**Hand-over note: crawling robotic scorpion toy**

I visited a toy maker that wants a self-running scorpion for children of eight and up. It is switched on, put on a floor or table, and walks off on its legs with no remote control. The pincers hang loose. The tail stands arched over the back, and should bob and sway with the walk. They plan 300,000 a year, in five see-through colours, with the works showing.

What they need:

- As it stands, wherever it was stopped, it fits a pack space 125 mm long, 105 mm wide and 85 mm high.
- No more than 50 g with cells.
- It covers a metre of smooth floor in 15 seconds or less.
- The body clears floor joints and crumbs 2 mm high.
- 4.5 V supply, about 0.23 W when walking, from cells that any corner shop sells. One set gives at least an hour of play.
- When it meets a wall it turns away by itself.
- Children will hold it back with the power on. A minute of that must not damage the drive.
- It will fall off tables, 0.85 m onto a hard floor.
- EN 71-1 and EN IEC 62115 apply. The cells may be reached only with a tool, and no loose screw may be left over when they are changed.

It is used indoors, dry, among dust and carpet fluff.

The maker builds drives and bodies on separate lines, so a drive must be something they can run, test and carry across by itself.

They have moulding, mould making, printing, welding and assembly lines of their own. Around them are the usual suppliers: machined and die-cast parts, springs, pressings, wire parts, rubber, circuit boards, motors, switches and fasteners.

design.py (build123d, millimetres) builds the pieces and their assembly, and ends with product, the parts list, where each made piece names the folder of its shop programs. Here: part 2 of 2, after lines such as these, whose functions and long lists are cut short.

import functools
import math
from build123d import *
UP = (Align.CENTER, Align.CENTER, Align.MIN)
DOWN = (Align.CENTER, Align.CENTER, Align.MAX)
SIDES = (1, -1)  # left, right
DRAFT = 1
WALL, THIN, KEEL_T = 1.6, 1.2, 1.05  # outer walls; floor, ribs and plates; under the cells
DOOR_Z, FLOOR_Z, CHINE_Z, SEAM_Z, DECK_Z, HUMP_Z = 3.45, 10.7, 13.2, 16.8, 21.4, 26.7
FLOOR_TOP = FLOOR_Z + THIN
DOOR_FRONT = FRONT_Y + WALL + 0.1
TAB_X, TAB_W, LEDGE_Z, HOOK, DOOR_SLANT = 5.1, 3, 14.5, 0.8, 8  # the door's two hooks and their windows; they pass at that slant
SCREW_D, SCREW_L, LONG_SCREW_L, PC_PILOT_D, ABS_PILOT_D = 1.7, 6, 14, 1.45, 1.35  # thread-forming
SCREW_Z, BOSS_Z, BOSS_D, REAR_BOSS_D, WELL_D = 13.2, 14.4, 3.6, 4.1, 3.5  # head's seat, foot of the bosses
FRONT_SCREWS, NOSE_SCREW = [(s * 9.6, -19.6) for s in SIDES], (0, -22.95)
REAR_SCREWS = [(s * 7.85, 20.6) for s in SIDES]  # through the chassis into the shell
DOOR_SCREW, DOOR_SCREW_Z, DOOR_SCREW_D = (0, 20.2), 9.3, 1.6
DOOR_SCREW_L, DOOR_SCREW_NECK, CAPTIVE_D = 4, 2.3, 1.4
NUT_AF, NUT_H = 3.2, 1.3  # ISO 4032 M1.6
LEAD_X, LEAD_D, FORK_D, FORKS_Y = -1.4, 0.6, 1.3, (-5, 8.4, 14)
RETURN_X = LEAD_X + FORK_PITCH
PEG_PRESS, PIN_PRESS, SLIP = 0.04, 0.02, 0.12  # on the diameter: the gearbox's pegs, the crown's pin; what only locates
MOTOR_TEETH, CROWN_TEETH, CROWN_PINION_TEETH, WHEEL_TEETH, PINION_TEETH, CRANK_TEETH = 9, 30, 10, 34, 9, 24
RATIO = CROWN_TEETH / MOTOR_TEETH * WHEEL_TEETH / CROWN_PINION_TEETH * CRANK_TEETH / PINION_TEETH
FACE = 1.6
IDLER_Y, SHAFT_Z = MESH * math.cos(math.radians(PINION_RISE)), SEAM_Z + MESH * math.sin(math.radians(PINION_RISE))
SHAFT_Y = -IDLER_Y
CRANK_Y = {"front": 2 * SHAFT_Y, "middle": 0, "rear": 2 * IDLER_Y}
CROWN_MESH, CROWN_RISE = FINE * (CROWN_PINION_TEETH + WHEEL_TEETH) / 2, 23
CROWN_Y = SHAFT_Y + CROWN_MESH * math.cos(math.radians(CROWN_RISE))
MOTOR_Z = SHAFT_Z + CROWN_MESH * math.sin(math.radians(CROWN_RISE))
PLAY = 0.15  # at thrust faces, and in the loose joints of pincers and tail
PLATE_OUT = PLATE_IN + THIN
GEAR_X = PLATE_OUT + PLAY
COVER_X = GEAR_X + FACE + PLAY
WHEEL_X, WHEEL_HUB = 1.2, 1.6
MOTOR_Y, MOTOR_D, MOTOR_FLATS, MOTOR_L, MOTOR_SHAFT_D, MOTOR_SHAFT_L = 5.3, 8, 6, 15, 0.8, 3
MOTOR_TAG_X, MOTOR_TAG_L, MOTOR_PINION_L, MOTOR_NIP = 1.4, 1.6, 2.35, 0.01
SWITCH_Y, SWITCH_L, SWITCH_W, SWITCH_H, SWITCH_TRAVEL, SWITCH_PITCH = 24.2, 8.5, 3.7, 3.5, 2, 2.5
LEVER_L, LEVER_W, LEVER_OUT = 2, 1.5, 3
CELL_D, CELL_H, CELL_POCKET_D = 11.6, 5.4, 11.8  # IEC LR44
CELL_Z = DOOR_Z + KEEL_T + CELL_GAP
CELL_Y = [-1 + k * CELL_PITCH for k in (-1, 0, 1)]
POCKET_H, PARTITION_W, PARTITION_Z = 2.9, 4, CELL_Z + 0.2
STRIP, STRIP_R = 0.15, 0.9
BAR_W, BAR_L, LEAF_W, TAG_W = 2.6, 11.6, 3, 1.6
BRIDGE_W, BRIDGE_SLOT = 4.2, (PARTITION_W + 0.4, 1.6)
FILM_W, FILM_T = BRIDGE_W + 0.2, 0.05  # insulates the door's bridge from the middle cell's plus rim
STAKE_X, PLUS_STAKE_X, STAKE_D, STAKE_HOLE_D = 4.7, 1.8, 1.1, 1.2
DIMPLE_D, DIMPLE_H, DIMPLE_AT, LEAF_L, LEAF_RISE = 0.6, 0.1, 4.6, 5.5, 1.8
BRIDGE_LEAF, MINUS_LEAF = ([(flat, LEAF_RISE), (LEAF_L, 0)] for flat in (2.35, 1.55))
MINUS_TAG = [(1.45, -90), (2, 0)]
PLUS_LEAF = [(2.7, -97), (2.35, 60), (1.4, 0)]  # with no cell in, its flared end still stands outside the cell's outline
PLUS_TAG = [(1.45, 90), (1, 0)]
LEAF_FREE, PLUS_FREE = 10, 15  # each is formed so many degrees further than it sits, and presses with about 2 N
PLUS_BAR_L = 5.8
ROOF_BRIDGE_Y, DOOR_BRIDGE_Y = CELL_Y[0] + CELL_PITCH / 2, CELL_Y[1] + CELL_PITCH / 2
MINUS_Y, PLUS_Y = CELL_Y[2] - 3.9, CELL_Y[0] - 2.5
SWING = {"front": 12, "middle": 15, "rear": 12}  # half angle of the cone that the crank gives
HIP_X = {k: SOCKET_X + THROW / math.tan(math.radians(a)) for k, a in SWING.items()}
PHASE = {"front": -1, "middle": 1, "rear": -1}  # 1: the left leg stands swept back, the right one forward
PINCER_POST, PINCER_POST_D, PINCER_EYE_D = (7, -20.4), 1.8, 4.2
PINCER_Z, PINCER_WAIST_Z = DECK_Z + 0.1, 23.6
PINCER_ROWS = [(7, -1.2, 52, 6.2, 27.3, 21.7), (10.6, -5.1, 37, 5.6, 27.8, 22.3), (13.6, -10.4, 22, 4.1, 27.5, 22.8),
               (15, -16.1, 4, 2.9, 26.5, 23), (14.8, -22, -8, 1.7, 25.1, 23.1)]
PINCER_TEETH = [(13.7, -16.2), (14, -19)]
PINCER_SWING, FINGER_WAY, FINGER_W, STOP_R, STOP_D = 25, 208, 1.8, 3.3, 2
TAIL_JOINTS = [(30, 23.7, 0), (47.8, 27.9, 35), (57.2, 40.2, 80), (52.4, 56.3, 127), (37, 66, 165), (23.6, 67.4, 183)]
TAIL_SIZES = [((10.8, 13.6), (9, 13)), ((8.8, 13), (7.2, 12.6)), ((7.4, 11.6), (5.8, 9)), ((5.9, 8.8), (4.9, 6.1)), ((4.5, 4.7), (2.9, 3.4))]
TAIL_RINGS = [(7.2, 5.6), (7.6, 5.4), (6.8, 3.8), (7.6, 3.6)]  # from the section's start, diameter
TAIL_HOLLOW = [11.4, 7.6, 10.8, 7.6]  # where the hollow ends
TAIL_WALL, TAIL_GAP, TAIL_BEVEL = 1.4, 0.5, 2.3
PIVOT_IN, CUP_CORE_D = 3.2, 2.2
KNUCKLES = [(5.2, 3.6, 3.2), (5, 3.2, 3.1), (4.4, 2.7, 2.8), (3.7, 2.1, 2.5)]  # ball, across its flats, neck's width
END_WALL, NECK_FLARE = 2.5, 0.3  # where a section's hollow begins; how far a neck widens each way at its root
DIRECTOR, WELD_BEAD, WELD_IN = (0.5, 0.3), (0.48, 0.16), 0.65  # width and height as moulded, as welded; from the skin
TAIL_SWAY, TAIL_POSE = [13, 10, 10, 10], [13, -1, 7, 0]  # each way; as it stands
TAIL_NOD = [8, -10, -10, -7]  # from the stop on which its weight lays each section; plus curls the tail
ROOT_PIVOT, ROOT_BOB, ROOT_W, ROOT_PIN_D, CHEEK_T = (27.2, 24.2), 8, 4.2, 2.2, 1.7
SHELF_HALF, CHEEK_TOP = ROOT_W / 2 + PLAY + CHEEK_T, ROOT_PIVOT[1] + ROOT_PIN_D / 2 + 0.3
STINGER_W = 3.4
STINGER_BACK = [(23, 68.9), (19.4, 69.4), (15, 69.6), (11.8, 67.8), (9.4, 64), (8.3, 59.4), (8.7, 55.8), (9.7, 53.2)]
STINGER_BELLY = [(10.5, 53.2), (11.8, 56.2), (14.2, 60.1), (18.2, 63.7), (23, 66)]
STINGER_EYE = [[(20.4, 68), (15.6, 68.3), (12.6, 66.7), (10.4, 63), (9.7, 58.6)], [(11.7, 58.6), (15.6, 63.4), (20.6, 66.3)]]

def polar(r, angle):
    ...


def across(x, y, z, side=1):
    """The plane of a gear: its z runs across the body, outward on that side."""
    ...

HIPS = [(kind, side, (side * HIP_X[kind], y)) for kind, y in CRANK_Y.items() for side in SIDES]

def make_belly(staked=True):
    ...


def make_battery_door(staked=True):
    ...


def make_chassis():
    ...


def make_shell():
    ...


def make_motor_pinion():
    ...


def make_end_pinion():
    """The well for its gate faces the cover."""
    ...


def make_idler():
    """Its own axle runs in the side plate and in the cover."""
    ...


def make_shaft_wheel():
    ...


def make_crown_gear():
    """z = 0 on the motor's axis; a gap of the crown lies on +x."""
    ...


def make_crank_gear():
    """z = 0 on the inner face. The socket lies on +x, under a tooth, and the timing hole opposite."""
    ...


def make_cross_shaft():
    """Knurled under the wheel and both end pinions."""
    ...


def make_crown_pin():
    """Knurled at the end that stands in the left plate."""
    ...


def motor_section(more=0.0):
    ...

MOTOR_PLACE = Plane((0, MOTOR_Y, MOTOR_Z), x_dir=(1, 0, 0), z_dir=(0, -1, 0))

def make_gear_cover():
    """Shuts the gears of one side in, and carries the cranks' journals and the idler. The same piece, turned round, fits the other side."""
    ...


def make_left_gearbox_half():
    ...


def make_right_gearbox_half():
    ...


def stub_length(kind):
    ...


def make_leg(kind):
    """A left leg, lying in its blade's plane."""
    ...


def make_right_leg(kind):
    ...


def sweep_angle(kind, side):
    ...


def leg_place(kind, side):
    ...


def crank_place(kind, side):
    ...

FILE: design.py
# ---------------------------------------------------------------- pincers
def pincer_section(x, y, heading, width, top, under, ridge=0.38, keel=0.86):
    with BuildSketch(Plane((x, y, 0), x_dir=polar(1, heading), z_dir=polar(1, heading - 90))) as section:
        w = width / 2
        Polygon((-w * keel, under), (w * keel, under), (w, PINCER_WAIST_Z), (w * ridge, top), (-w * ridge, top), (-w, PINCER_WAIST_Z), align=None)
    return section.sketch


@functools.cache
def pincer_hollow():
    """The thick half of the blade is cored from below; the core's end faces lean in."""
    sections = []
    for (x, y, heading, width, top, _), lean in zip(PINCER_ROWS, (1, 0, -1)):
        at = Vector(x, y, PINCER_WAIST_Z) + polar(0.7 * (lean > 0), heading - 90)
        with BuildSketch(Plane(at, x_dir=polar(1, heading), z_dir=polar(1, heading - 90)).location * Rot(2 * lean, 0, 0)) as section:
            low, high, w = PINCER_Z - 0.5 - PINCER_WAIST_Z, top - 1.5 - PINCER_WAIST_Z, width / 2 - 1.35
            Polygon((-w - 0.08, low), (w + 0.08, low), (w, 0), (0.45, high), (-0.45, high), (-w, 0), align=None)
        sections.append(section.sketch)
    with BuildPart() as hollow:
        loft(sections)
    return hollow.part


@functools.cache
def make_left_pincer():
    """Drawn about its post."""
    x, y, *_ = PINCER_ROWS[0]
    way = math.degrees(math.atan2(y, x))
    with BuildPart() as pincer:
        loft([pincer_section(*row) for row in PINCER_ROWS])
        fillet(pincer.faces().sort_by(SortBy.AREA)[0].edges(), 0.3)
        ramp = polar(4, way)
        loft([pincer_section(ramp.X, ramp.Y, 90 + way, 3.4, PINCER_WAIST_Z + 0.3, PINCER_Z, 0.8, 0.95), pincer_section(*PINCER_ROWS[0])], ruled=True)
        # eye, tab and the finger that meets the stops
        with BuildSketch(Plane.XY.offset(PINCER_Z)):
            Circle(PINCER_EYE_D / 2)
            with PolarLocations(2.3, 1, way):
                Rectangle(4.6, 3)
            with PolarLocations(2, 1, FINGER_WAY):
                SlotOverall(4, FINGER_W)
        extrude(amount=PINCER_WAIST_Z - PINCER_Z)
        with Locations(Plane((0, 0, PINCER_Z), z_dir=(0, 0, -1))):
            CounterSinkHole(PINCER_POST_D / 2 + 0.1, PINCER_POST_D / 2 + 0.3, 3, 90)
        with Locations(*[(*at, PINCER_WAIST_Z) for at in PINCER_TEETH]):
            Sphere(0.6)
        add(pincer_hollow(), mode=Mode.SUBTRACT)
    return pincer.part


def make_right_pincer():
    with BuildPart() as pincer:
        mirror(make_left_pincer(), about=Plane.YZ)
    return pincer.part


# ---------------------------------------------------------------- tail, drawn straight in the body's middle plane
@functools.cache
def spine(k):
    (y0, z0, a0), (y1, z1, a1) = TAIL_JOINTS[k:k + 2]
    ways = [(0, *tuple(polar(1, a))[:2]) for a in (a0, a1)]
    return Edge.make_spline([Vector(0, y0, z0), Vector(0, y1, z1)], [Vector(w) for w in ways])


def station(k, s):
    """The plane across section k, s from its start (negative: from its end); x is across, z along the tail."""
    t = (s / spine(k).length) % 1
    return Plane(spine(k) @ t, x_dir=(1, 0, 0), z_dir=spine(k) % t)


def tail_size(k, s):
    t = min(max((s % spine(k).length - TAIL_BEVEL) / (spine(k).length - 2 * TAIL_BEVEL), 0), 1)
    return [a + (b - a) * t for a, b in zip(*TAIL_SIZES[k])]


def octagon(plane, height, width, side=0.4, back=0.42):
    h, w = height / 2, width / 2
    with BuildSketch(plane) as section:
        quarter = [(w, side * h), (back * w, h)]
        upper = quarter + [(-x, y) for x, y in quarter[::-1]]
        Polygon(*upper, *[(-x, -y) for x, y in upper], align=None)
    return section.sketch


def end_size(height, width):
    return max(0.86 * height, min(5.3, 0.94 * height)), max(0.5 * width, min(5.5, 0.92 * width))


@functools.cache
def tail_body(k):
    length = spine(k).length
    places = [TAIL_BEVEL + (length - 2 * TAIL_BEVEL) * i / 3 for i in range(4)]
    sections = [octagon(station(k, s), *tail_size(k, s)) for s in places]
    with BuildPart() as body:
        loft(sections)
        for s, full in ((TAIL_GAP, sections[0]), (-TAIL_GAP, sections[-1])):
            plane = station(k, s) if k or s < 0 else Plane((0, TAIL_JOINTS[0][0] + TAIL_GAP, TAIL_JOINTS[0][1]), x_dir=(1, 0, 0), z_dir=(0, 1, 0))
            loft([octagon(plane, *end_size(*tail_size(k, s)), 0.62, 0.7), full], ruled=True)
    return body.part


def pivot(k):
    """The frame of the joint in the far end of section k: the next section nods about its x and sways about its y."""
    return station(k, -PIVOT_IN)


def neck(k, more=0.0):
    """The bar with which section k reaches back into the one before it, or into the body. It runs right through its own section's end wall."""
    with BuildPart() as bar:
        if k:
            _, high, wide = KNUCKLES[k - 1]
            face, lift = PIVOT_IN + TAIL_GAP, NECK_FLARE * (k == len(KNUCKLES))  # the solid stinger's also grows in height
            planes = [*(pivot(k - 1).offset(u) for u in (0, face - 0.4, face + 0.1)), station(k, END_WALL + 1)]
            for plane, wider, higher in zip(planes, (0, 0, NECK_FLARE, NECK_FLARE), (0, 0, lift, 0)):
                with BuildSketch(plane):
                    Rectangle(wide + 2 * (wider + more), high + 2 * (higher + more))
            loft(ruled=True)
        else:
            with BuildSketch(Plane.YZ) as side:
                with Locations(ROOT_PIVOT):
                    Circle(ROOT_W / 2 + more)
                    Rectangle(TAIL_JOINTS[0][0] + END_WALL + 1 - ROOT_PIVOT[0], ROOT_W + 2 * more, align=(Align.MIN, Align.CENTER))
            for s in SIDES:
                extrude(side.sketch, amount=s * (ROOT_W / 2 + more), taper=DRAFT)
        split(bisect_by=station(k, END_WALL + 0.15 if k < len(KNUCKLES) else 2 * TAIL_GAP), keep=Keep.BOTTOM)
    return bar.part


def tongue(k):
    """The neck with its ball, whose two flats keep the section from twisting round; at the root, with two pins."""
    with BuildPart() as part:
        if k:
            ball_d, high, _ = KNUCKLES[k - 1]
            with Locations(pivot(k - 1)):
                Sphere(ball_d / 2, rotation=(90, 0, 90))
                Box(2 * ball_d, high, 2 * ball_d, mode=Mode.INTERSECT)
        else:
            with Locations(across(0, *ROOT_PIVOT)):
                Cylinder(ROOT_PIN_D / 2, 2 * SHELF_HALF - 0.2)
        add(neck(k))
    return part.part


def flare(width, angle, u):
    """Half the width of a slot, u from the pivot, that stops a bar of that width at that angle."""
    return width / 2 / math.cos(math.radians(angle)) + u * math.tan(math.radians(angle))


@functools.cache
def joint_room(k):
    """The ball's cup in section k, and the flared slot whose sides stop the sway and the nod."""
    ball_d, high, wide = KNUCKLES[k]
    nod, mouth = abs(TAIL_NOD[k]) / 2, PIVOT_IN + 1
    middle = pivot(k).location * Rot(TAIL_NOD[k] / 2, 0, 0)
    core_l = tail_size(k, -PIVOT_IN)[1] - 2 * TAIL_WALL - 0.4
    with BuildPart() as room:
        with BuildSketch(Plane(middle * Plane.XZ.location)):
            side = [(flare(wide, TAIL_SWAY[k], u) + more, u) for u, more in ((0, 0), (PIVOT_IN - 0.4, 0), (mouth, 2 * NECK_FLARE))]
            Polygon(*side, *[(-v, u) for v, u in side[::-1]], align=None)
        extrude(amount=high, both=True)
        with Locations(middle):
            Sphere(ball_d / 2 + PLAY, rotation=(90, 0, 90))
        with BuildSketch(Plane(middle * Plane.YZ.location)):
            side = [(high / 2 + 1.5 * PLAY, -mouth), (high / 2 + PLAY, PLAY / math.tan(math.radians(nod))), (flare(high, nod, mouth), mouth)]
            Polygon(*side, *[(-v, u) for v, u in side[::-1]], align=None)
        extrude(amount=ball_d, both=True, mode=Mode.INTERSECT)
        if core_l > ball_d + 2:  # the wide sections are cored beside the cup
            with Locations(*[middle * Rot(0, s * 90, 0) for s in SIDES]):
                Cone(CUP_CORE_D / 2 + 0.1, CUP_CORE_D / 2, core_l / 2, align=UP)
    return room.part


@functools.cache
def tail_room(k, side):
    """The hollow of section k, its end faces drafted for the half on that side."""
    places = zip((END_WALL, (END_WALL + TAIL_HOLLOW[k]) / 2, TAIL_HOLLOW[k]), (-side * DRAFT, 0, side * DRAFT))
    with BuildPart() as room:
        loft([octagon(Plane(station(k, s).location * Rot(0, lean, 0)), *(v - 2 * TAIL_WALL - 0.1 for v in tail_size(k, s))) for s, lean in places])
    return room.part


def weld_lines(k, welded):
    """Along the back and the underside of section k: the energy director as moulded, or the groove that its melt fills."""
    (wide, high), length = WELD_BEAD if welded else DIRECTOR, spine(k).length
    crest = [(-high, -wide / 2), (-high, wide / 2)] if welded else [(-high, 0)]
    lines = []
    for way in SIDES:
        with BuildPart() as line:
            for i in range(4):
                s = END_WALL + 0.4 + (length - END_WALL - TAIL_BEVEL - 0.5) * i / 3
                middle = way * (tail_size(k, s)[0] / 2 - WELD_IN)
                with BuildSketch(station(k, s)):
                    Polygon(*[(x, middle + v) for x, v in ((0, wide / 2), *crest[::-1], (0, -wide / 2))], align=None)
            loft()
        lines.append(line.part)
    return lines


def make_tail_half(k, side, welded=True):
    """The left half carries the tongue, the spigot that locates the right half, and the energy directors.
    These melt into the right half's grooves until the flat lands meet, so the ball keeps its play."""
    along, ring_d = TAIL_RINGS[k]
    ring = Plane(station(k, along).origin, x_dir=(0, 1, 0), z_dir=(1, 0, 0))
    spigot_d, deep = ring_d - 2.2, min(tail_size(k, along)[1] / 2 - 1.5, 2.9)
    with BuildPart() as boss:
        with Locations(ring):
            Cone(ring_d / 2, ring_d / 2 + 0.12, 8, align=UP)
            Cone(ring_d / 2 + 0.12, ring_d / 2, 8, align=DOWN)
    with BuildPart() as half:
        add(tail_body(k))
        add(tail_room(k, side) - boss.part, mode=Mode.SUBTRACT)
        add(joint_room(k), mode=Mode.SUBTRACT)
        split(bisect_by=Plane.YZ, keep=Keep.TOP if side > 0 else Keep.BOTTOM)
        if side > 0:
            add(tongue(k) - tail_room(k, side))
            add(weld_lines(k, welded))
            with Locations(ring):
                Cone(spigot_d / 2 - 0.05, spigot_d / 2, deep - 0.3, align=DOWN)
                if spigot_d > 3:
                    Cone(spigot_d / 2 - 0.95, spigot_d / 2 - 1.1, 2 * deep, mode=Mode.SUBTRACT)
        else:
            add([neck(k, SLIP / 2), *weld_lines(k, welded=True)], mode=Mode.SUBTRACT)
            with Locations(ring):
                Cylinder((spigot_d + SLIP) / 2, deep, align=DOWN, mode=Mode.SUBTRACT)
    return half.part


def make_stinger():
    """The slender fifth section and the open sting, in one piece."""
    root = TAIL_JOINTS[-1][0] + 1
    with BuildPart() as sting:
        with BuildSketch(Plane.YZ) as outline:
            with BuildLine():
                back, belly = Spline(*STINGER_BACK), Spline(*STINGER_BELLY)
                RadiusArc(back @ 1, belly @ 0, -0.42)
                Polyline(belly @ 1, (root, STINGER_BELLY[-1][1] + 0.6), (root, STINGER_BACK[0][1] - 0.6), back @ 0)
            make_face()
            with BuildSketch(mode=Mode.SUBTRACT) as eye:
                with BuildLine():
                    over, under = (Spline(*points) for points in STINGER_EYE)
                    Line(over @ 1, under @ 0)
                    Line(under @ 1, over @ 0)
                make_face()
                fillet(eye.vertices(), 0.5)
        extrude(amount=STINGER_W, both=True)
        # seen from the front it swells, then closes to a blunt point
        with BuildSketch(Plane.XZ):
            with Locations((0, 65)):
                Ellipse(STINGER_W / 2, 12.6)
        extrude(amount=40, both=True, mode=Mode.INTERSECT)
    with BuildPart() as stinger:
        add(tail_body(4))
        add(sting.part)
        add(tongue(4))
    return stinger.part


def tail_place(k):
    """Where section k stands, after the joints before it have swayed."""
    place = Location()
    for j in range(k):
        place = place * pivot(j).location * Rot(0, TAIL_POSE[j], 0) * pivot(j).location.inverse()
    return place


# ---------------------------------------------------------------- contacts
def strip(run, width, way):
    """A bent strip that starts at the origin along way * y, with its underside on z = 0."""
    with BuildPart() as part:
        with BuildSketch(Plane.YZ):
            with BuildLine():
                faces = []
                for lift in (0, STRIP):
                    at, heading = Vector(0, lift), 0
                    for length, turn in run:
                        end = at + polar(length, heading)
                        Line((way * at.X, at.Y), (way * end.X, end.Y))
                        at = end
                        if turn:
                            r = STRIP_R + (STRIP - lift if turn > 0 else lift)
                            centre = at + polar(r, heading + math.copysign(90, turn))
                            arc = [centre + polar(r, heading + turn * t - math.copysign(90, turn)) for t in (0, 0.5, 1)]
                            ThreePointArc(*[(way * p.X, p.Y) for p in arc])
                            at, heading = arc[-1], heading + turn
                    faces.append((way * at.X, at.Y))
                Line(*faces)
                Line((0, 0), (0, STRIP))
            make_face()
        extrude(amount=width / 2, both=True)
    return part.part


def dimple(run, way):
    """Where a flat leaf touches its cell, on the leaf's underside."""
    (flat, rise), _ = run
    at = Vector(flat, 0) + polar(DIMPLE_AT, rise)
    return Pos(0, way * at.X, at.Y) * Rot(way * rise, 0, 0)


def make_contact(bar, stake_x, rear, front, slot=None):
    """A bar with two holes for its studs, and an arm (run, width, preload) to each side. A bridge's slot passes over the partition."""
    with BuildPart() as contact:
        with BuildSketch():
            Rectangle(*bar)
        extrude(amount=STRIP)
        for way, (run, width, _) in zip(SIDES, (rear, front)):
            add(strip(run, width, way))
            if run[0][1] == LEAF_RISE:
                for lift, mode in ((STRIP, Mode.ADD), (0, Mode.SUBTRACT)):
                    with Locations(dimple(run, way) * Pos(0, 0, lift - 0.02)):
                        Cone(DIMPLE_D / 2 + DIMPLE_H + 0.02, DIMPLE_D / 2, DIMPLE_H + 0.02, align=UP, mode=mode)
        with Locations(*[(s * stake_x, 0, 0) for s in SIDES]):
            Cylinder(STAKE_HOLE_D / 2, 1, mode=Mode.SUBTRACT)
        if slot:
            with BuildSketch():
                RectangleRounded(*slot, 0.2)
            extrude(amount=STRIP, mode=Mode.SUBTRACT)
    return contact.part


CONTACTS = {"bridge": ((BAR_L, BRIDGE_W), STAKE_X, (BRIDGE_LEAF, LEAF_W, LEAF_FREE), (BRIDGE_LEAF, LEAF_W, LEAF_FREE), BRIDGE_SLOT),
            "minus": ((BAR_L, BAR_W), STAKE_X, (MINUS_LEAF, LEAF_W, LEAF_FREE), (MINUS_TAG, TAG_W, 0)),
            "plus": ((PLUS_BAR_L, BAR_W), PLUS_STAKE_X, (PLUS_TAG, TAG_W, 0), (PLUS_LEAF, LEAF_W, PLUS_FREE))}


def make_bridge_contact():
    return make_contact(*CONTACTS["bridge"])


def make_minus_contact():
    return make_contact(*CONTACTS["minus"])


def make_plus_contact():
    return make_contact(*CONTACTS["plus"])


# ---------------------------------------------------------------- bought parts
def make_motor_can():
    with BuildPart() as can:
        extrude(motor_section(), amount=-MOTOR_L)
        fillet(can.edges().group_by(Axis.Z)[-1], 0.4)
        Cylinder(1.25, 0.5, align=UP)
        with Locations((0, 0, 0.5)):
            Hole(MOTOR_SHAFT_D / 2 + 0.03, MOTOR_L - 1)
        with Locations(*[(s * MOTOR_TAG_X, 0, -MOTOR_L) for s in SIDES]):
            Box(0.25, 1.2, MOTOR_TAG_L, align=DOWN)
    return can.part


def make_motor_shaft():
    with BuildPart() as shaft:
        with Locations((0, 0, MOTOR_SHAFT_L)):
            Cylinder(MOTOR_SHAFT_D / 2, MOTOR_SHAFT_L + MOTOR_L - 1.55, align=DOWN)
        chamfer(shaft.edges().group_by(Axis.Z)[-1], 0.1)
    return shaft.part


def make_capacitor():
    """z = 0 on the motor's tags."""
    with BuildPart() as capacitor:
        with BuildSketch(Plane.XZ):
            with Locations((0, 2.2)):
                RectangleRounded(3.6, 2.4, 0.8)
        extrude(amount=0.7, both=True)
        with Locations(*[(s * MOTOR_TAG_X, 0, 0) for s in SIDES]):
            Cylinder(0.2, 1.6, align=UP)
    return capacitor.part


def make_switch_body():
    with BuildPart() as body:
        Box(SWITCH_L - 0.4, SWITCH_W - 0.4, SWITCH_H, align=UP)
        with Locations((0, 0, SWITCH_H)):
            Box(SWITCH_L, SWITCH_W, SWITCH_H - 0.8, align=DOWN)
            Box(LEVER_L + SWITCH_TRAVEL + 0.2, LEVER_W + 0.2, 2, mode=Mode.SUBTRACT)
        with GridLocations(SWITCH_PITCH, 0, 3, 1):
            Box(0.6, 0.4, 3.2, align=DOWN)
    return body.part


def make_switch_lever():
    with BuildPart() as lever:
        with Locations((-SWITCH_TRAVEL / 2, 0, SWITCH_H - 0.95)):
            Box(LEVER_L, LEVER_W, LEVER_OUT + 0.95, align=UP)
    return lever.part


def make_bridge_film():
    """Covers the bar of the door's bridge, and leaves its leaves bare."""
    with BuildPart() as film:
        with BuildSketch():
            Rectangle(BAR_L, FILM_W)
            with Locations(*[(s * STAKE_X, 0) for s in SIDES]):
                Circle(STAKE_HOLE_D / 2, mode=Mode.SUBTRACT)
        extrude(amount=FILM_T)
    return film.part


def make_cell():
    """The can is plus, the cap on top minus."""
    with BuildPart() as cell:
        Cylinder(CELL_D / 2, CELL_H - 0.4, align=UP)
        fillet(cell.edges().filter_by(GeomType.CIRCLE), 0.4)
        Cylinder(4.4, CELL_H, align=UP)
    return cell.part


def pan_head(height):
    with BuildPart() as head:
        Cylinder(1.6, height, align=UP)
        fillet(head.edges().group_by(Axis.Z)[-1], 0.6)
        with Locations((0, 0, height)):
            for turn in (0, 90):
                Box(1.7, 0.4, 1.6, rotation=(0, 0, turn), mode=Mode.SUBTRACT)
    return head.part


def make_case_screw(length=SCREW_L):
    with BuildPart() as screw:
        add(pan_head(1.4))
        Cylinder(SCREW_D / 2, length - 1.35, align=DOWN)
        with Locations((0, 0, -length)):
            Cone(0.15, SCREW_D / 2, 1.35, align=UP)
    return screw.part


def make_long_screw():
    return make_case_screw(LONG_SCREW_L)


def make_door_screw():
    with BuildPart() as screw:
        add(pan_head(1.3))
        Cylinder(0.6, DOOR_SCREW_NECK, align=DOWN)
        with Locations((0, 0, -DOOR_SCREW_NECK)):
            Cylinder(DOOR_SCREW_D / 2, DOOR_SCREW_L - DOOR_SCREW_NECK, align=DOWN)
        chamfer(screw.edges().group_by(Axis.Z)[0], 0.15)
    return screw.part


def make_door_nut():
    with BuildPart() as nut:
        with BuildSketch():
            RegularPolygon(NUT_AF / 2, 6, major_radius=False)
            Circle(DOOR_SCREW_D / 2, mode=Mode.SUBTRACT)
        extrude(amount=NUT_H)
    return nut.part


if __name__ == "__main__":
    flip = Rot(0, 180, 0)
    crank, end_pinion, idler, cell, bridge = make_crank_gear(), make_end_pinion(), make_idler(), make_cell(), make_bridge_contact()
    screw, long_screw = make_case_screw(), make_long_screw()
    switch_place = Pos(0, SWITCH_Y, FLOOR_TOP + SWITCH_H) * flip
    cover = make_gear_cover()
    assembly = Compound(children=[
        make_belly(),  # Belly-1
        make_battery_door(),  # Battery door-1
        make_chassis(),  # Chassis-1
        make_shell(),  # Shell-1
        make_left_gearbox_half(),  # Left gearbox half-1
        make_right_gearbox_half(),  # Right gearbox half-1
        *[across(COVER_X, 0, SEAM_Z, s).location * Rot(0, 0, 90 - 90 * s) * cover for s in SIDES],  # Gear cover
        MOTOR_PLACE.location * make_motor_can(),  # Motor-1
        MOTOR_PLACE.location * make_motor_shaft(),  # Motor shaft-1
        MOTOR_PLACE.offset(MOTOR_SHAFT_L).location * flip * make_motor_pinion(),  # Motor pinion-1
        across(0, CROWN_Y, MOTOR_Z).location * make_crown_gear(),  # Crown gear-1
        across(0, CROWN_Y, MOTOR_Z).location * make_crown_pin(),  # Crown pin-1
        across(0, SHAFT_Y, SHAFT_Z).location * make_cross_shaft(),  # Cross shaft-1
        across(WHEEL_X, SHAFT_Y, SHAFT_Z).location * Rot(0, 0, CROWN_RISE + 180 / WHEEL_TEETH) * make_shaft_wheel(),  # Shaft wheel-1
        *[across(GEAR_X + FACE, SHAFT_Y, SHAFT_Z, s).location * flip * Rot(0, 0, 90 * s) * end_pinion for s in SIDES],  # End pinion
        *[across(GEAR_X, IDLER_Y, SHAFT_Z, s).location * Rot(0, 0, 90 * s) * idler for s in SIDES],  # Idler
        *[crank_place(kind, side) * crank for kind, side, _ in HIPS],  # Crank gear
        leg_place("front", 1) * make_leg("front"),  # Left front leg-1
        leg_place("front", -1) * make_right_leg("front"),  # Right front leg-1
        leg_place("middle", 1) * make_leg("middle"),  # Left middle leg-1
        leg_place("middle", -1) * make_right_leg("middle"),  # Right middle leg-1
        leg_place("rear", 1) * make_leg("rear"),  # Left rear leg-1

        leg_place("rear", -1) * make_right_leg("rear"),  # Right rear leg-1
        Pos(*PINCER_POST) * make_left_pincer(),  # Left pincer-1
        Pos(-PINCER_POST[0], PINCER_POST[1]) * make_right_pincer(),  # Right pincer-1
        tail_place(0) * make_tail_half(0, 1),  # Left tail half A-1
        tail_place(0) * make_tail_half(0, -1),  # Right tail half A-1
        tail_place(1) * make_tail_half(1, 1),  # Left tail half B-1
        tail_place(1) * make_tail_half(1, -1),  # Right tail half B-1
        tail_place(2) * make_tail_half(2, 1),  # Left tail half C-1
        tail_place(2) * make_tail_half(2, -1),  # Right tail half C-1
        tail_place(3) * make_tail_half(3, 1),  # Left tail half D-1
        tail_place(3) * make_tail_half(3, -1),  # Right tail half D-1
        tail_place(4) * make_stinger(),  # Stinger-1
        Pos(0, ROOF_BRIDGE_Y, FLOOR_Z) * flip * bridge,  # Bridge contact-1
        Pos(0, DOOR_BRIDGE_Y, DOOR_Z + KEEL_T) * bridge,  # Bridge contact-2
        Pos(0, DOOR_BRIDGE_Y, DOOR_Z + KEEL_T + STRIP) * make_bridge_film(),  # Bridge film-1
        Pos(0, MINUS_Y, FLOOR_Z) * flip * make_minus_contact(),  # Minus contact-1
        Pos(0, PLUS_Y, FLOOR_TOP) * make_plus_contact(),  # Plus contact-1
        Pos(0, CELL_Y[0], CELL_Z) * cell,  # Cell-1
        Pos(0, CELL_Y[1], CELL_Z + CELL_H) * flip * cell,  # Cell-2
        Pos(0, CELL_Y[2], CELL_Z) * cell,  # Cell-3
        switch_place * make_switch_body(),  # Switch-1
        switch_place * make_switch_lever(),  # Switch lever-1
        Pos(0, MOTOR_Y + MOTOR_L + 1, MOTOR_Z + 0.6) * make_capacitor(),  # Capacitor-1
        *[Pos(*at, SCREW_Z) * flip * screw for at in (*FRONT_SCREWS, NOSE_SCREW)],  # Case screw
        *[Pos(*at, SCREW_Z) * flip * long_screw for at in REAR_SCREWS],  # Long screw
        Pos(*DOOR_SCREW, DOOR_SCREW_Z) * flip * make_door_screw(),  # Door screw-1
        Pos(*DOOR_SCREW, FLOOR_TOP) * make_door_nut(),  # Door nut-1
    ])

    # ---------------------------------------------------------------- product
    BLUE, PALE = "translucent #0c6cd6 plastic", "clear #3c80f0 plastic"
    HAND = {1: "left", -1: "right"}
    TAIL = ["tail A", "tail B", "tail C", "tail D", "stinger"]
    LEGS = [(f"{HAND[side]} {kind}", f"{HAND[side].title()} {kind} leg", f"Crank gear-{n}", kind, side) for n, (kind, side, _) in enumerate(HIPS, 1)]
    halves = [[f"{hand} tail half {letter}-1" for hand in ("Left", "Right")] for letter in "ABCD"]
    PLATES = ["Left gearbox half-1", "Right gearbox half-1"]
    X, Y, Z = [1, 0, 0], [0, 1, 0], [0, 0, 1]
    BELOW = [0, 0, -1]
    MOTOR = "brushed DC motor K20, 8 x 6 x 15, knurled shaft 0.8, 4.5 V, 12000 rpm free, 0.05 A running"
    VOLTS, OHMS, NM_PER_A, FREE_A, RUNNING_A = 4.5, 26 + 12, 0.0032, 0.016, 0.05  # the ohms of its winding and of the cells
    MOTOR_RPM = (VOLTS - OHMS * RUNNING_A) / NM_PER_A * 30 / math.pi
    SWITCH = "slide switch SPDT, 8.5 x 3.7, 2 mm travel, lever 3"

    def made(material, finish, *names, **more):
        return {name: {"folder": name.lower().replace(" ", "_"), "material": material, "finish": finish, **more} for name in names}

    def hinge(name, at, axis, on="frame", **more):
        return {"name": name, "type": "hinge", "on": on, "moves": name, "at": list(at), "axis": list(axis), **more}

    def stub_axis(kind, side):
        way = polar(1, sweep_angle(kind, side))
        return Vector(side * way.X, way.Y, 0)

    def hip_centre(kind, side):
        return Vector(side * HIP_X[kind], CRANK_Y[kind], SEAM_Z)

    def hip_range(kind):
        sweep = sorted((0, 2 * PHASE[kind] * SWING[kind]))
        return {"tilt": [-SWING[kind] - 1, SWING[kind] + 1], "lean": [sweep[0] - 0.5, sweep[1] + 0.5], "turn": [-5, 5]}

    def tail_pivot(k):
        return Plane(tail_place(k) * pivot(k).location)

    def tail_joint(k):
        """The ball's axis is that of the sway; it leans to nod, and its tilt is the play of its flats."""
        sway, pose = TAIL_SWAY[k], TAIL_POSE[k]
        return {"name": TAIL[k + 1], "type": "ball", "on": TAIL[k], "moves": TAIL[k + 1], "at": list(tail_pivot(k).origin), "axis": list(tail_pivot(k).y_dir),
                "range": {"turn": [-sway - pose, sway - pose], "lean": sorted((0, -TAIL_NOD[k])), "tilt": [-1.5, 1.5]}, "slack": True}

    def nods(share):
        """Every tail joint at that share of its nod."""
        return {name + ".lean": -nod * share for name, nod in zip(TAIL[1:], TAIL_NOD)}

    def crank_torque(amps):
        return round(NM_PER_A * (amps - FREE_A) * RATIO * 0.75, 4)

    def put(*copies, way=Z, travel=25, **more):
        return {"put": list(copies), "from": list(way), "travel": travel, **more}

    def lead(finish, *stations):
        return {"d": LEAD_D, "finish": finish, "through": [["frame", list(at), list(way)] for at, way in stations]}

    def tail_steps(k):
        """The tail is built up from its tip: each tongue is laid in the next left half, and the right half closes over it."""
        left = Plane(tail_place(k) * Plane.YZ.location).z_dir
        tip = [{"group": TAIL[k + 1], "steps": tail_steps(k + 1)}, put("@" + TAIL[k + 1], way=-left)] if k < 3 else [put("Stinger-1", way=-left)]
        return [{"put": [halves[k][0]]}, *tip, put(halves[k][1], way=-left)]

    def leg_step(leg, kind, side):
        """With its outer end raised, its tip goes into the crank's socket; then it is swung down into its seat."""
        turn = {"at": list(hip_centre(kind, side) - stub_axis(kind, side) * stub_length(kind)), "axis": [0, -side, 0], "angle": 8}
        return {"put": [leg + "-1"], "turn": turn, "path": [[side * 0.8, 0, 0.1], [side * 0.9, 0, 0.5], [side * 0.7, 0, 0.9], [0, 0, 30]]}

    def over_nut(side):
        """Along the floor, up between the gearbox's feet, and up again behind the motor."""
        x, high = side * 0.4, FLOOR_TOP + NUT_H + 0.65
        return [((x, 17.8, high), Y), ((x, tag_y - 1.8, high), Y), ((x, tag_y + 0.25, high + 1.3), (0, 0.5, 1))]

    tag_y, floor_run = MOTOR_Y + MOTOR_L + 1.1, FLOOR_TOP + 0.32
    pin_z = FLOOR_TOP + SWITCH_H
    product = {
        "name": "Crawling robotic scorpion toy",
        "yearly": 300000,
        "pieces": {
            **made("PC", "clear", "Belly", "Battery door", set=True),  # their studs are staked over the contacts
            **made("PA6", "#e9e6da plastic", "Left gearbox half", "Right gearbox half"),
            **made("transparent nylon (PA12)", "clear", "Gear cover"),  # the gears show through it
            **made("ABS", PALE, "Shell"),
            **made("PC", BLUE, "Chassis", *[leg for _, leg, *_ in LEGS], "Left pincer", "Right pincer", *[c[:-2] for pair in halves for c in pair], "Stinger"),
            **made("acetal (POM)", "white plastic", "Motor pinion", "Crown gear", "Shaft wheel", "End pinion", "Idler", "Crank gear"),
            **made("stainless steel 304", "steel", "Cross shaft", "Crown pin"),
            **made("spring steel", "nickel", "Bridge contact", "Minus contact", "Plus contact", flexible=True),
            "Motor": {"bought": MOTOR, "material": "steel, nickel plated", "finish": "nickel", "grams": 2.93},
            "Motor shaft": {"bought": MOTOR, "material": "stainless steel", "finish": "steel", "grams": 0.07},
            "Capacitor": {"bought": "ceramic capacitor 100 nF 50 V, radial", "material": "ceramic", "finish": "#d9a441 plastic", "grams": 0.05},
            "Switch": {"bought": SWITCH, "material": "zinc steel", "finish": "zinc steel", "grams": 0.24},
            "Switch lever": {"bought": SWITCH, "material": "pom", "finish": "black plastic", "grams": 0.04},
            "Cell": {"bought": "alkaline button cell LR44, 1.5 V, 0.12 Ah", "material": "steel, nickel plated", "finish": "nickel", "grams": 2},
            "Case screw": {"bought": f"TAPPING {SCREW_D}x{SCREW_L}"},
            "Long screw": {"bought": f"TAPPING {SCREW_D}x{LONG_SCREW_L}"},
            "Door screw": {"bought": "captive pan head screw M1.6 x 4", "material": "steel", "finish": "nickel", "grams": 0.12,
                           "threads": [{"male": True, "d": DOOR_SCREW_D, "pitch": 0.35, "from": [0, 0, -DOOR_SCREW_NECK], "to": [0, 0, -DOOR_SCREW_L]}]},
            "Door nut": {"bought": "ISO4032 M1.6"},
            "Bridge film": {"bought": f"polyimide film {FILM_T}, die-cut {BAR_L} x {FILM_W:.1f}, two holes {STAKE_HOLE_D}", "material": "polyimide", "finish": "#c98a2b plastic", "grams": 0.0035},
        },
        "bodies": {
            "frame": ["Belly-1"],
            "rotor": ["Motor shaft-1", "Motor pinion-1"],
            "crown": ["Crown gear-1"],
            "cross shaft": ["Cross shaft-1", "Shaft wheel-1", "End pinion-1", "End pinion-2"],
            "left idler": ["Idler-1"], "right idler": ["Idler-2"],
            **{name + " crank": [gear] for name, _, gear, *_ in LEGS},
            **{name + " leg": [leg + "-1"] for name, leg, *_ in LEGS},
            "left pincer": ["Left pincer-1"], "right pincer": ["Right pincer-1"],
            **dict(zip(TAIL, [*halves, ["Stinger-1"]])),
            "switch": ["Switch lever-1"],
        },
        "joins": [
            # the gears that carry torque are pressed on knurls
            ["Motor pinion-1", "Motor shaft-1", "press"],
            *[[gear, "Cross shaft-1", "press"] for gear in ("Shaft wheel-1", "End pinion-1", "End pinion-2")],
            *[["Crown pin-1", half, "press"] for half in PLATES],
            [*PLATES, "press"],
            *[[f"Gear cover-{n}", half, "press"] for n, half in enumerate(PLATES, 1)],
            ["Capacitor-1", "Motor-1", "solder"],
            *[["Belly-1", contact, "stake"] for contact in ("Bridge contact-1", "Minus contact-1", "Plus contact-1")],
            ["Battery door-1", "Bridge contact-2", "stake"],
            ["Battery door-1", "Bridge film-1", "stake"],
            *[[*pair, "weld"] for pair in halves],  # ultrasonic
        ],
        "joints": [
            *[hinge(name + " crank", (side * PLATE_OUT, CRANK_Y[kind], SEAM_Z), X) for name, _, _, kind, side in LEGS],
            hinge("cross shaft", (0, SHAFT_Y, SHAFT_Z), X),
            *[hinge(HAND[s] + " idler", (s * (GEAR_X + FACE / 2), IDLER_Y, SHAFT_Z), X) for s in SIDES],
            hinge("crown", (0, CROWN_Y, MOTOR_Z), X),
            hinge("rotor", (0, MOTOR_Y, MOTOR_Z), Y),
            *[{"name": name + " hip", "type": "ball", "on": "frame", "moves": name + " leg", "at": list(hip_centre(kind, side)),
               "axis": list(stub_axis(kind, side)), "range": hip_range(kind)} for name, _, _, kind, side in LEGS],
            *[hinge(HAND[s] + " pincer", (s * PINCER_POST[0], PINCER_POST[1], PINCER_Z + 1), [0, 0, s], range=[-PINCER_SWING, PINCER_SWING]) for s in SIDES],
            hinge(TAIL[0], (0, *ROOT_PIVOT), X, range=[0, ROOT_BOB], holds_by="load"),  # it lies on its shelf, and the gait throws it up
            *[tail_joint(k) for k in range(4)],
            {"name": "switch", "type": "slide", "on": "frame", "moves": "switch", "at": [0, SWITCH_Y, FLOOR_TOP], "axis": [-1, 0, 0], "range": [0, SWITCH_TRAVEL]},
        ],
        "stops": [
            *[{"joint": HAND[s] + " pincer", "at": way * PINCER_SWING, "between": [HAND[s].title() + " pincer-1", "Chassis-1"]} for s in SIDES for way in SIDES],
            *[{"joint": TAIL[0], "at": at, "between": [halves[0][0], "Chassis-1"]} for at in (0, ROOT_BOB)],
            *[{"joint": TAIL[k + 1] + ".turn", "at": way * sway - pose, "between": [halves[k + 1][0] if k < 3 else "Stinger-1", halves[k][way < 0]]}
              for k, (sway, pose) in enumerate(zip(TAIL_SWAY, TAIL_POSE)) for way in SIDES],
            *[{"joint": joint, "at": at, "between": [halves[k + 1][0] if k < 3 else "Stinger-1", halves[k][0]]}
              for share in (0, 1) for k, (joint, at) in enumerate(nods(share).items())],
        ],
        "loops": [
            *[{"between": [name + " leg", name + " crank"], "at": list(hip_centre(kind, side) - stub_axis(kind, side) * stub_length(kind)),
               "axis": list(stub_axis(kind, side))} for name, _, _, kind, side in LEGS],
            *[{"between": ["frame", name + " leg"], "type": "slot", "at": list(hip_centre(kind, side) - Vector(0, 0, 0.4)), "axis": Z, "along": X}
              for name, _, _, kind, side in LEGS],
        ],
        "couples": [
            {"follows": "cross shaft", "drive": "left middle crank", "ratio": -CRANK_TEETH / PINION_TEETH, "between": ["End pinion-1", "Crank gear-3"]},
            *[{"follows": name + " crank", "drive": source, "ratio": -PINION_TEETH / CRANK_TEETH, "between": [gear, pinion]} for name, gear, source, pinion in (
                ("left front", "Crank gear-1", "cross shaft", "End pinion-1"), ("right front", "Crank gear-2", "cross shaft", "End pinion-2"),
                ("right middle", "Crank gear-4", "cross shaft", "End pinion-2"))],
            *[couple for n, hand in enumerate(HAND.values(), 1) for couple in (
                {"follows": hand + " idler", "drive": hand + " middle crank", "ratio": -CRANK_TEETH / PINION_TEETH, "between": [f"Idler-{n}", f"Crank gear-{n + 2}"]},
                {"follows": hand + " rear crank", "drive": hand + " idler", "ratio": -PINION_TEETH / CRANK_TEETH, "between": [f"Crank gear-{n + 4}", f"Idler-{n}"]})],
            {"follows": "crown", "drive": "cross shaft", "ratio": -WHEEL_TEETH / CROWN_PINION_TEETH, "between": ["Crown gear-1", "Shaft wheel-1"]},
            {"follows": "rotor", "drive": "crown", "ratio": CROWN_TEETH / MOTOR_TEETH, "between": ["Motor pinion-1", "Crown gear-1"]},
        ],
        # Through the greased gearing at 75%. Walking takes about 2.2 mN m at the cranks, and starting 4, which cells run down to 1 V still give.
        # The cranks turn at about 260 rpm: from 400 on, the legs would throw the body off the floor.
        "drives": [{"joint": "left middle crank", "by": ["Motor-1", "Motor shaft-1"], "rated": crank_torque(RUNNING_A), "peak": crank_torque(VOLTS / OHMS), "speed": round(MOTOR_RPM * 6 / RATIO)}],
        "balances": True,
        # One rail: three LR44 in series, 4.5 V, 0.05 A running and 0.12 A stalled. No driver, brake or sensor; the switch is the stop.
        # The leads are soldered to the tags. Red lead: plus contact to the switch's middle pin. Green lead: switch to the motor. Blue lead: motor to the minus contact.
        "cables": [
            lead("red plastic", ((0, PLUS_Y + 2.5, FLOOR_TOP + 1.5), Y), *[((LEAD_X, y, floor_run), Y) for y in (-7.5, *FORKS_Y)], *over_nut(-1),
                 ((-0.2, SWITCH_Y - 0.3, pin_z + 2.3), (0, 1, 0.5))),
            lead("green plastic", ((-SWITCH_PITCH, SWITCH_Y - 0.2, pin_z + 2.6), (0.2, -1, 0.4)), ((-MOTOR_TAG_X - 0.1, tag_y, MOTOR_Z - 0.5), (0.2, -1, 0.9))),
            lead("blue plastic", ((RETURN_X, MINUS_Y - 2.3, FLOOR_TOP + 1), Y), *[((RETURN_X, y, floor_run), Y) for y in FORKS_Y[1:]], *over_nut(1), ((MOTOR_TAG_X, tag_y + 0.3, MOTOR_Z - 0.4), Z)),
        ],
        "order": [
            {"put": ["Belly-1"]},
            put("Bridge contact-1", "Minus contact-1", way=BELOW),
            {"put": ["Plus contact-1"], "path": [[0, 0, 1.7], [0, 1.15, 0.9], [0, 0, 25]]},
            # the end contacts come with their leads soldered on; after staking, the leads are pressed into the forks and the red one is soldered to the switch
            put("Door nut-1"), put("Switch-1", "Switch lever-1"),
            {"group": "drive", "steps": [
                {"put": ["Left gearbox half-1"]},
                put("Crown pin-1", way=[-1, 0, 0]),
                {"group": "shaft", "steps": [{"put": ["Cross shaft-1"]}, put("Shaft wheel-1", way=X)]},
                put("@shaft", way=[-1, 0, 0]),
                {"group": "motor", "steps": [{"put": ["Motor-1", "Motor shaft-1"]}, put("Motor pinion-1", way=[0, -1, 0]), put("Capacitor-1")]},
                put("@motor", way=[-1, 0, 0]),
                put("Crown gear-1", way=[-1, 0, 0]),
                put("Right gearbox half-1", way=[-1, 0, 0]),
                # One side at a time, facing up: the cranks are pinned through their timing holes, so they clock the end pinion as it is pressed on.
                # The teeth get silicone grease, and the cover shuts them in.
                *[step for n, s in enumerate(SIDES, 1) for step in (
                    put(*[gear for _, _, gear, _, side in LEGS if side == s], way=[s, 0, 0]),
                    put(f"End pinion-{n}", f"Idler-{n}", way=[s, 0, 0]),
                    put(f"Gear cover-{n}", way=[s, 0, 0]))],
            ]},
            put("@drive", travel=40),  # the green and blue leads are then soldered to the motor's tags, which lie open behind it
            *[leg_step(leg, kind, side) for _, leg, _, kind, side in LEGS],  # with a spot of grease in socket and seat
            put("Chassis-1", travel=40),
            put("Case screw-1", "Case screw-2", way=BELOW),
            {"group": "tail", "steps": tail_steps(0)},
            put("@tail"),
            put("Left pincer-1", "Right pincer-1"),
            {"put": ["Shell-1"], "path": [[0, 0, 13], [0, -70, 0]]},
            put("Case screw-3", "Long screw-1", "Long screw-2", way=BELOW),
            put("Cell-1", "Cell-2", "Cell-3", way=BELOW),
            {"group": "door", "steps": [{"put": ["Bridge contact-2"]}, put("Bridge film-1"), put("Battery door-1", way=BELOW)]},
            # the door is hooked in at a slant and swung shut; its screw is driven through it once, and stays captive
            put("@door", way=BELOW, turn={"at": [0, DOOR_FRONT, FLOOR_Z - POCKET_H], "axis": [-1, 0, 0], "angle": DOOR_SLANT}),
            put("Door screw-1", way=BELOW),
        ],
        "show": [
            {"move": {"switch": SWITCH_TRAVEL}, "seconds": 0.4},
            *[{"move": {"left middle crank": 360 * n, TAIL[0]: bob * ROOT_BOB, **nods(0.6 * bob), **{name + ".turn": a for name, a in zip(TAIL[1:], sways)},
                        "left pincer": left, "right pincer": right}, "seconds": 1.3, "steady": True}
              for n, (bob, sways, left, right) in enumerate([(1, (-13, -4, -7, 0), -20, -20), (0, (-24, -8, -14, -8), 20, -5),
                                                             (1, (-8, 8, 1, 8), -10, 20), (0, (0, 0, 0, 0), 0, 0)], 1)],
            {"move": {"switch": 0}, "seconds": 0.4},
        ],
        "spec": {"grams": 45, "volts": VOLTS, "watts": round(VOLTS * RUNNING_A, 2)},
    }
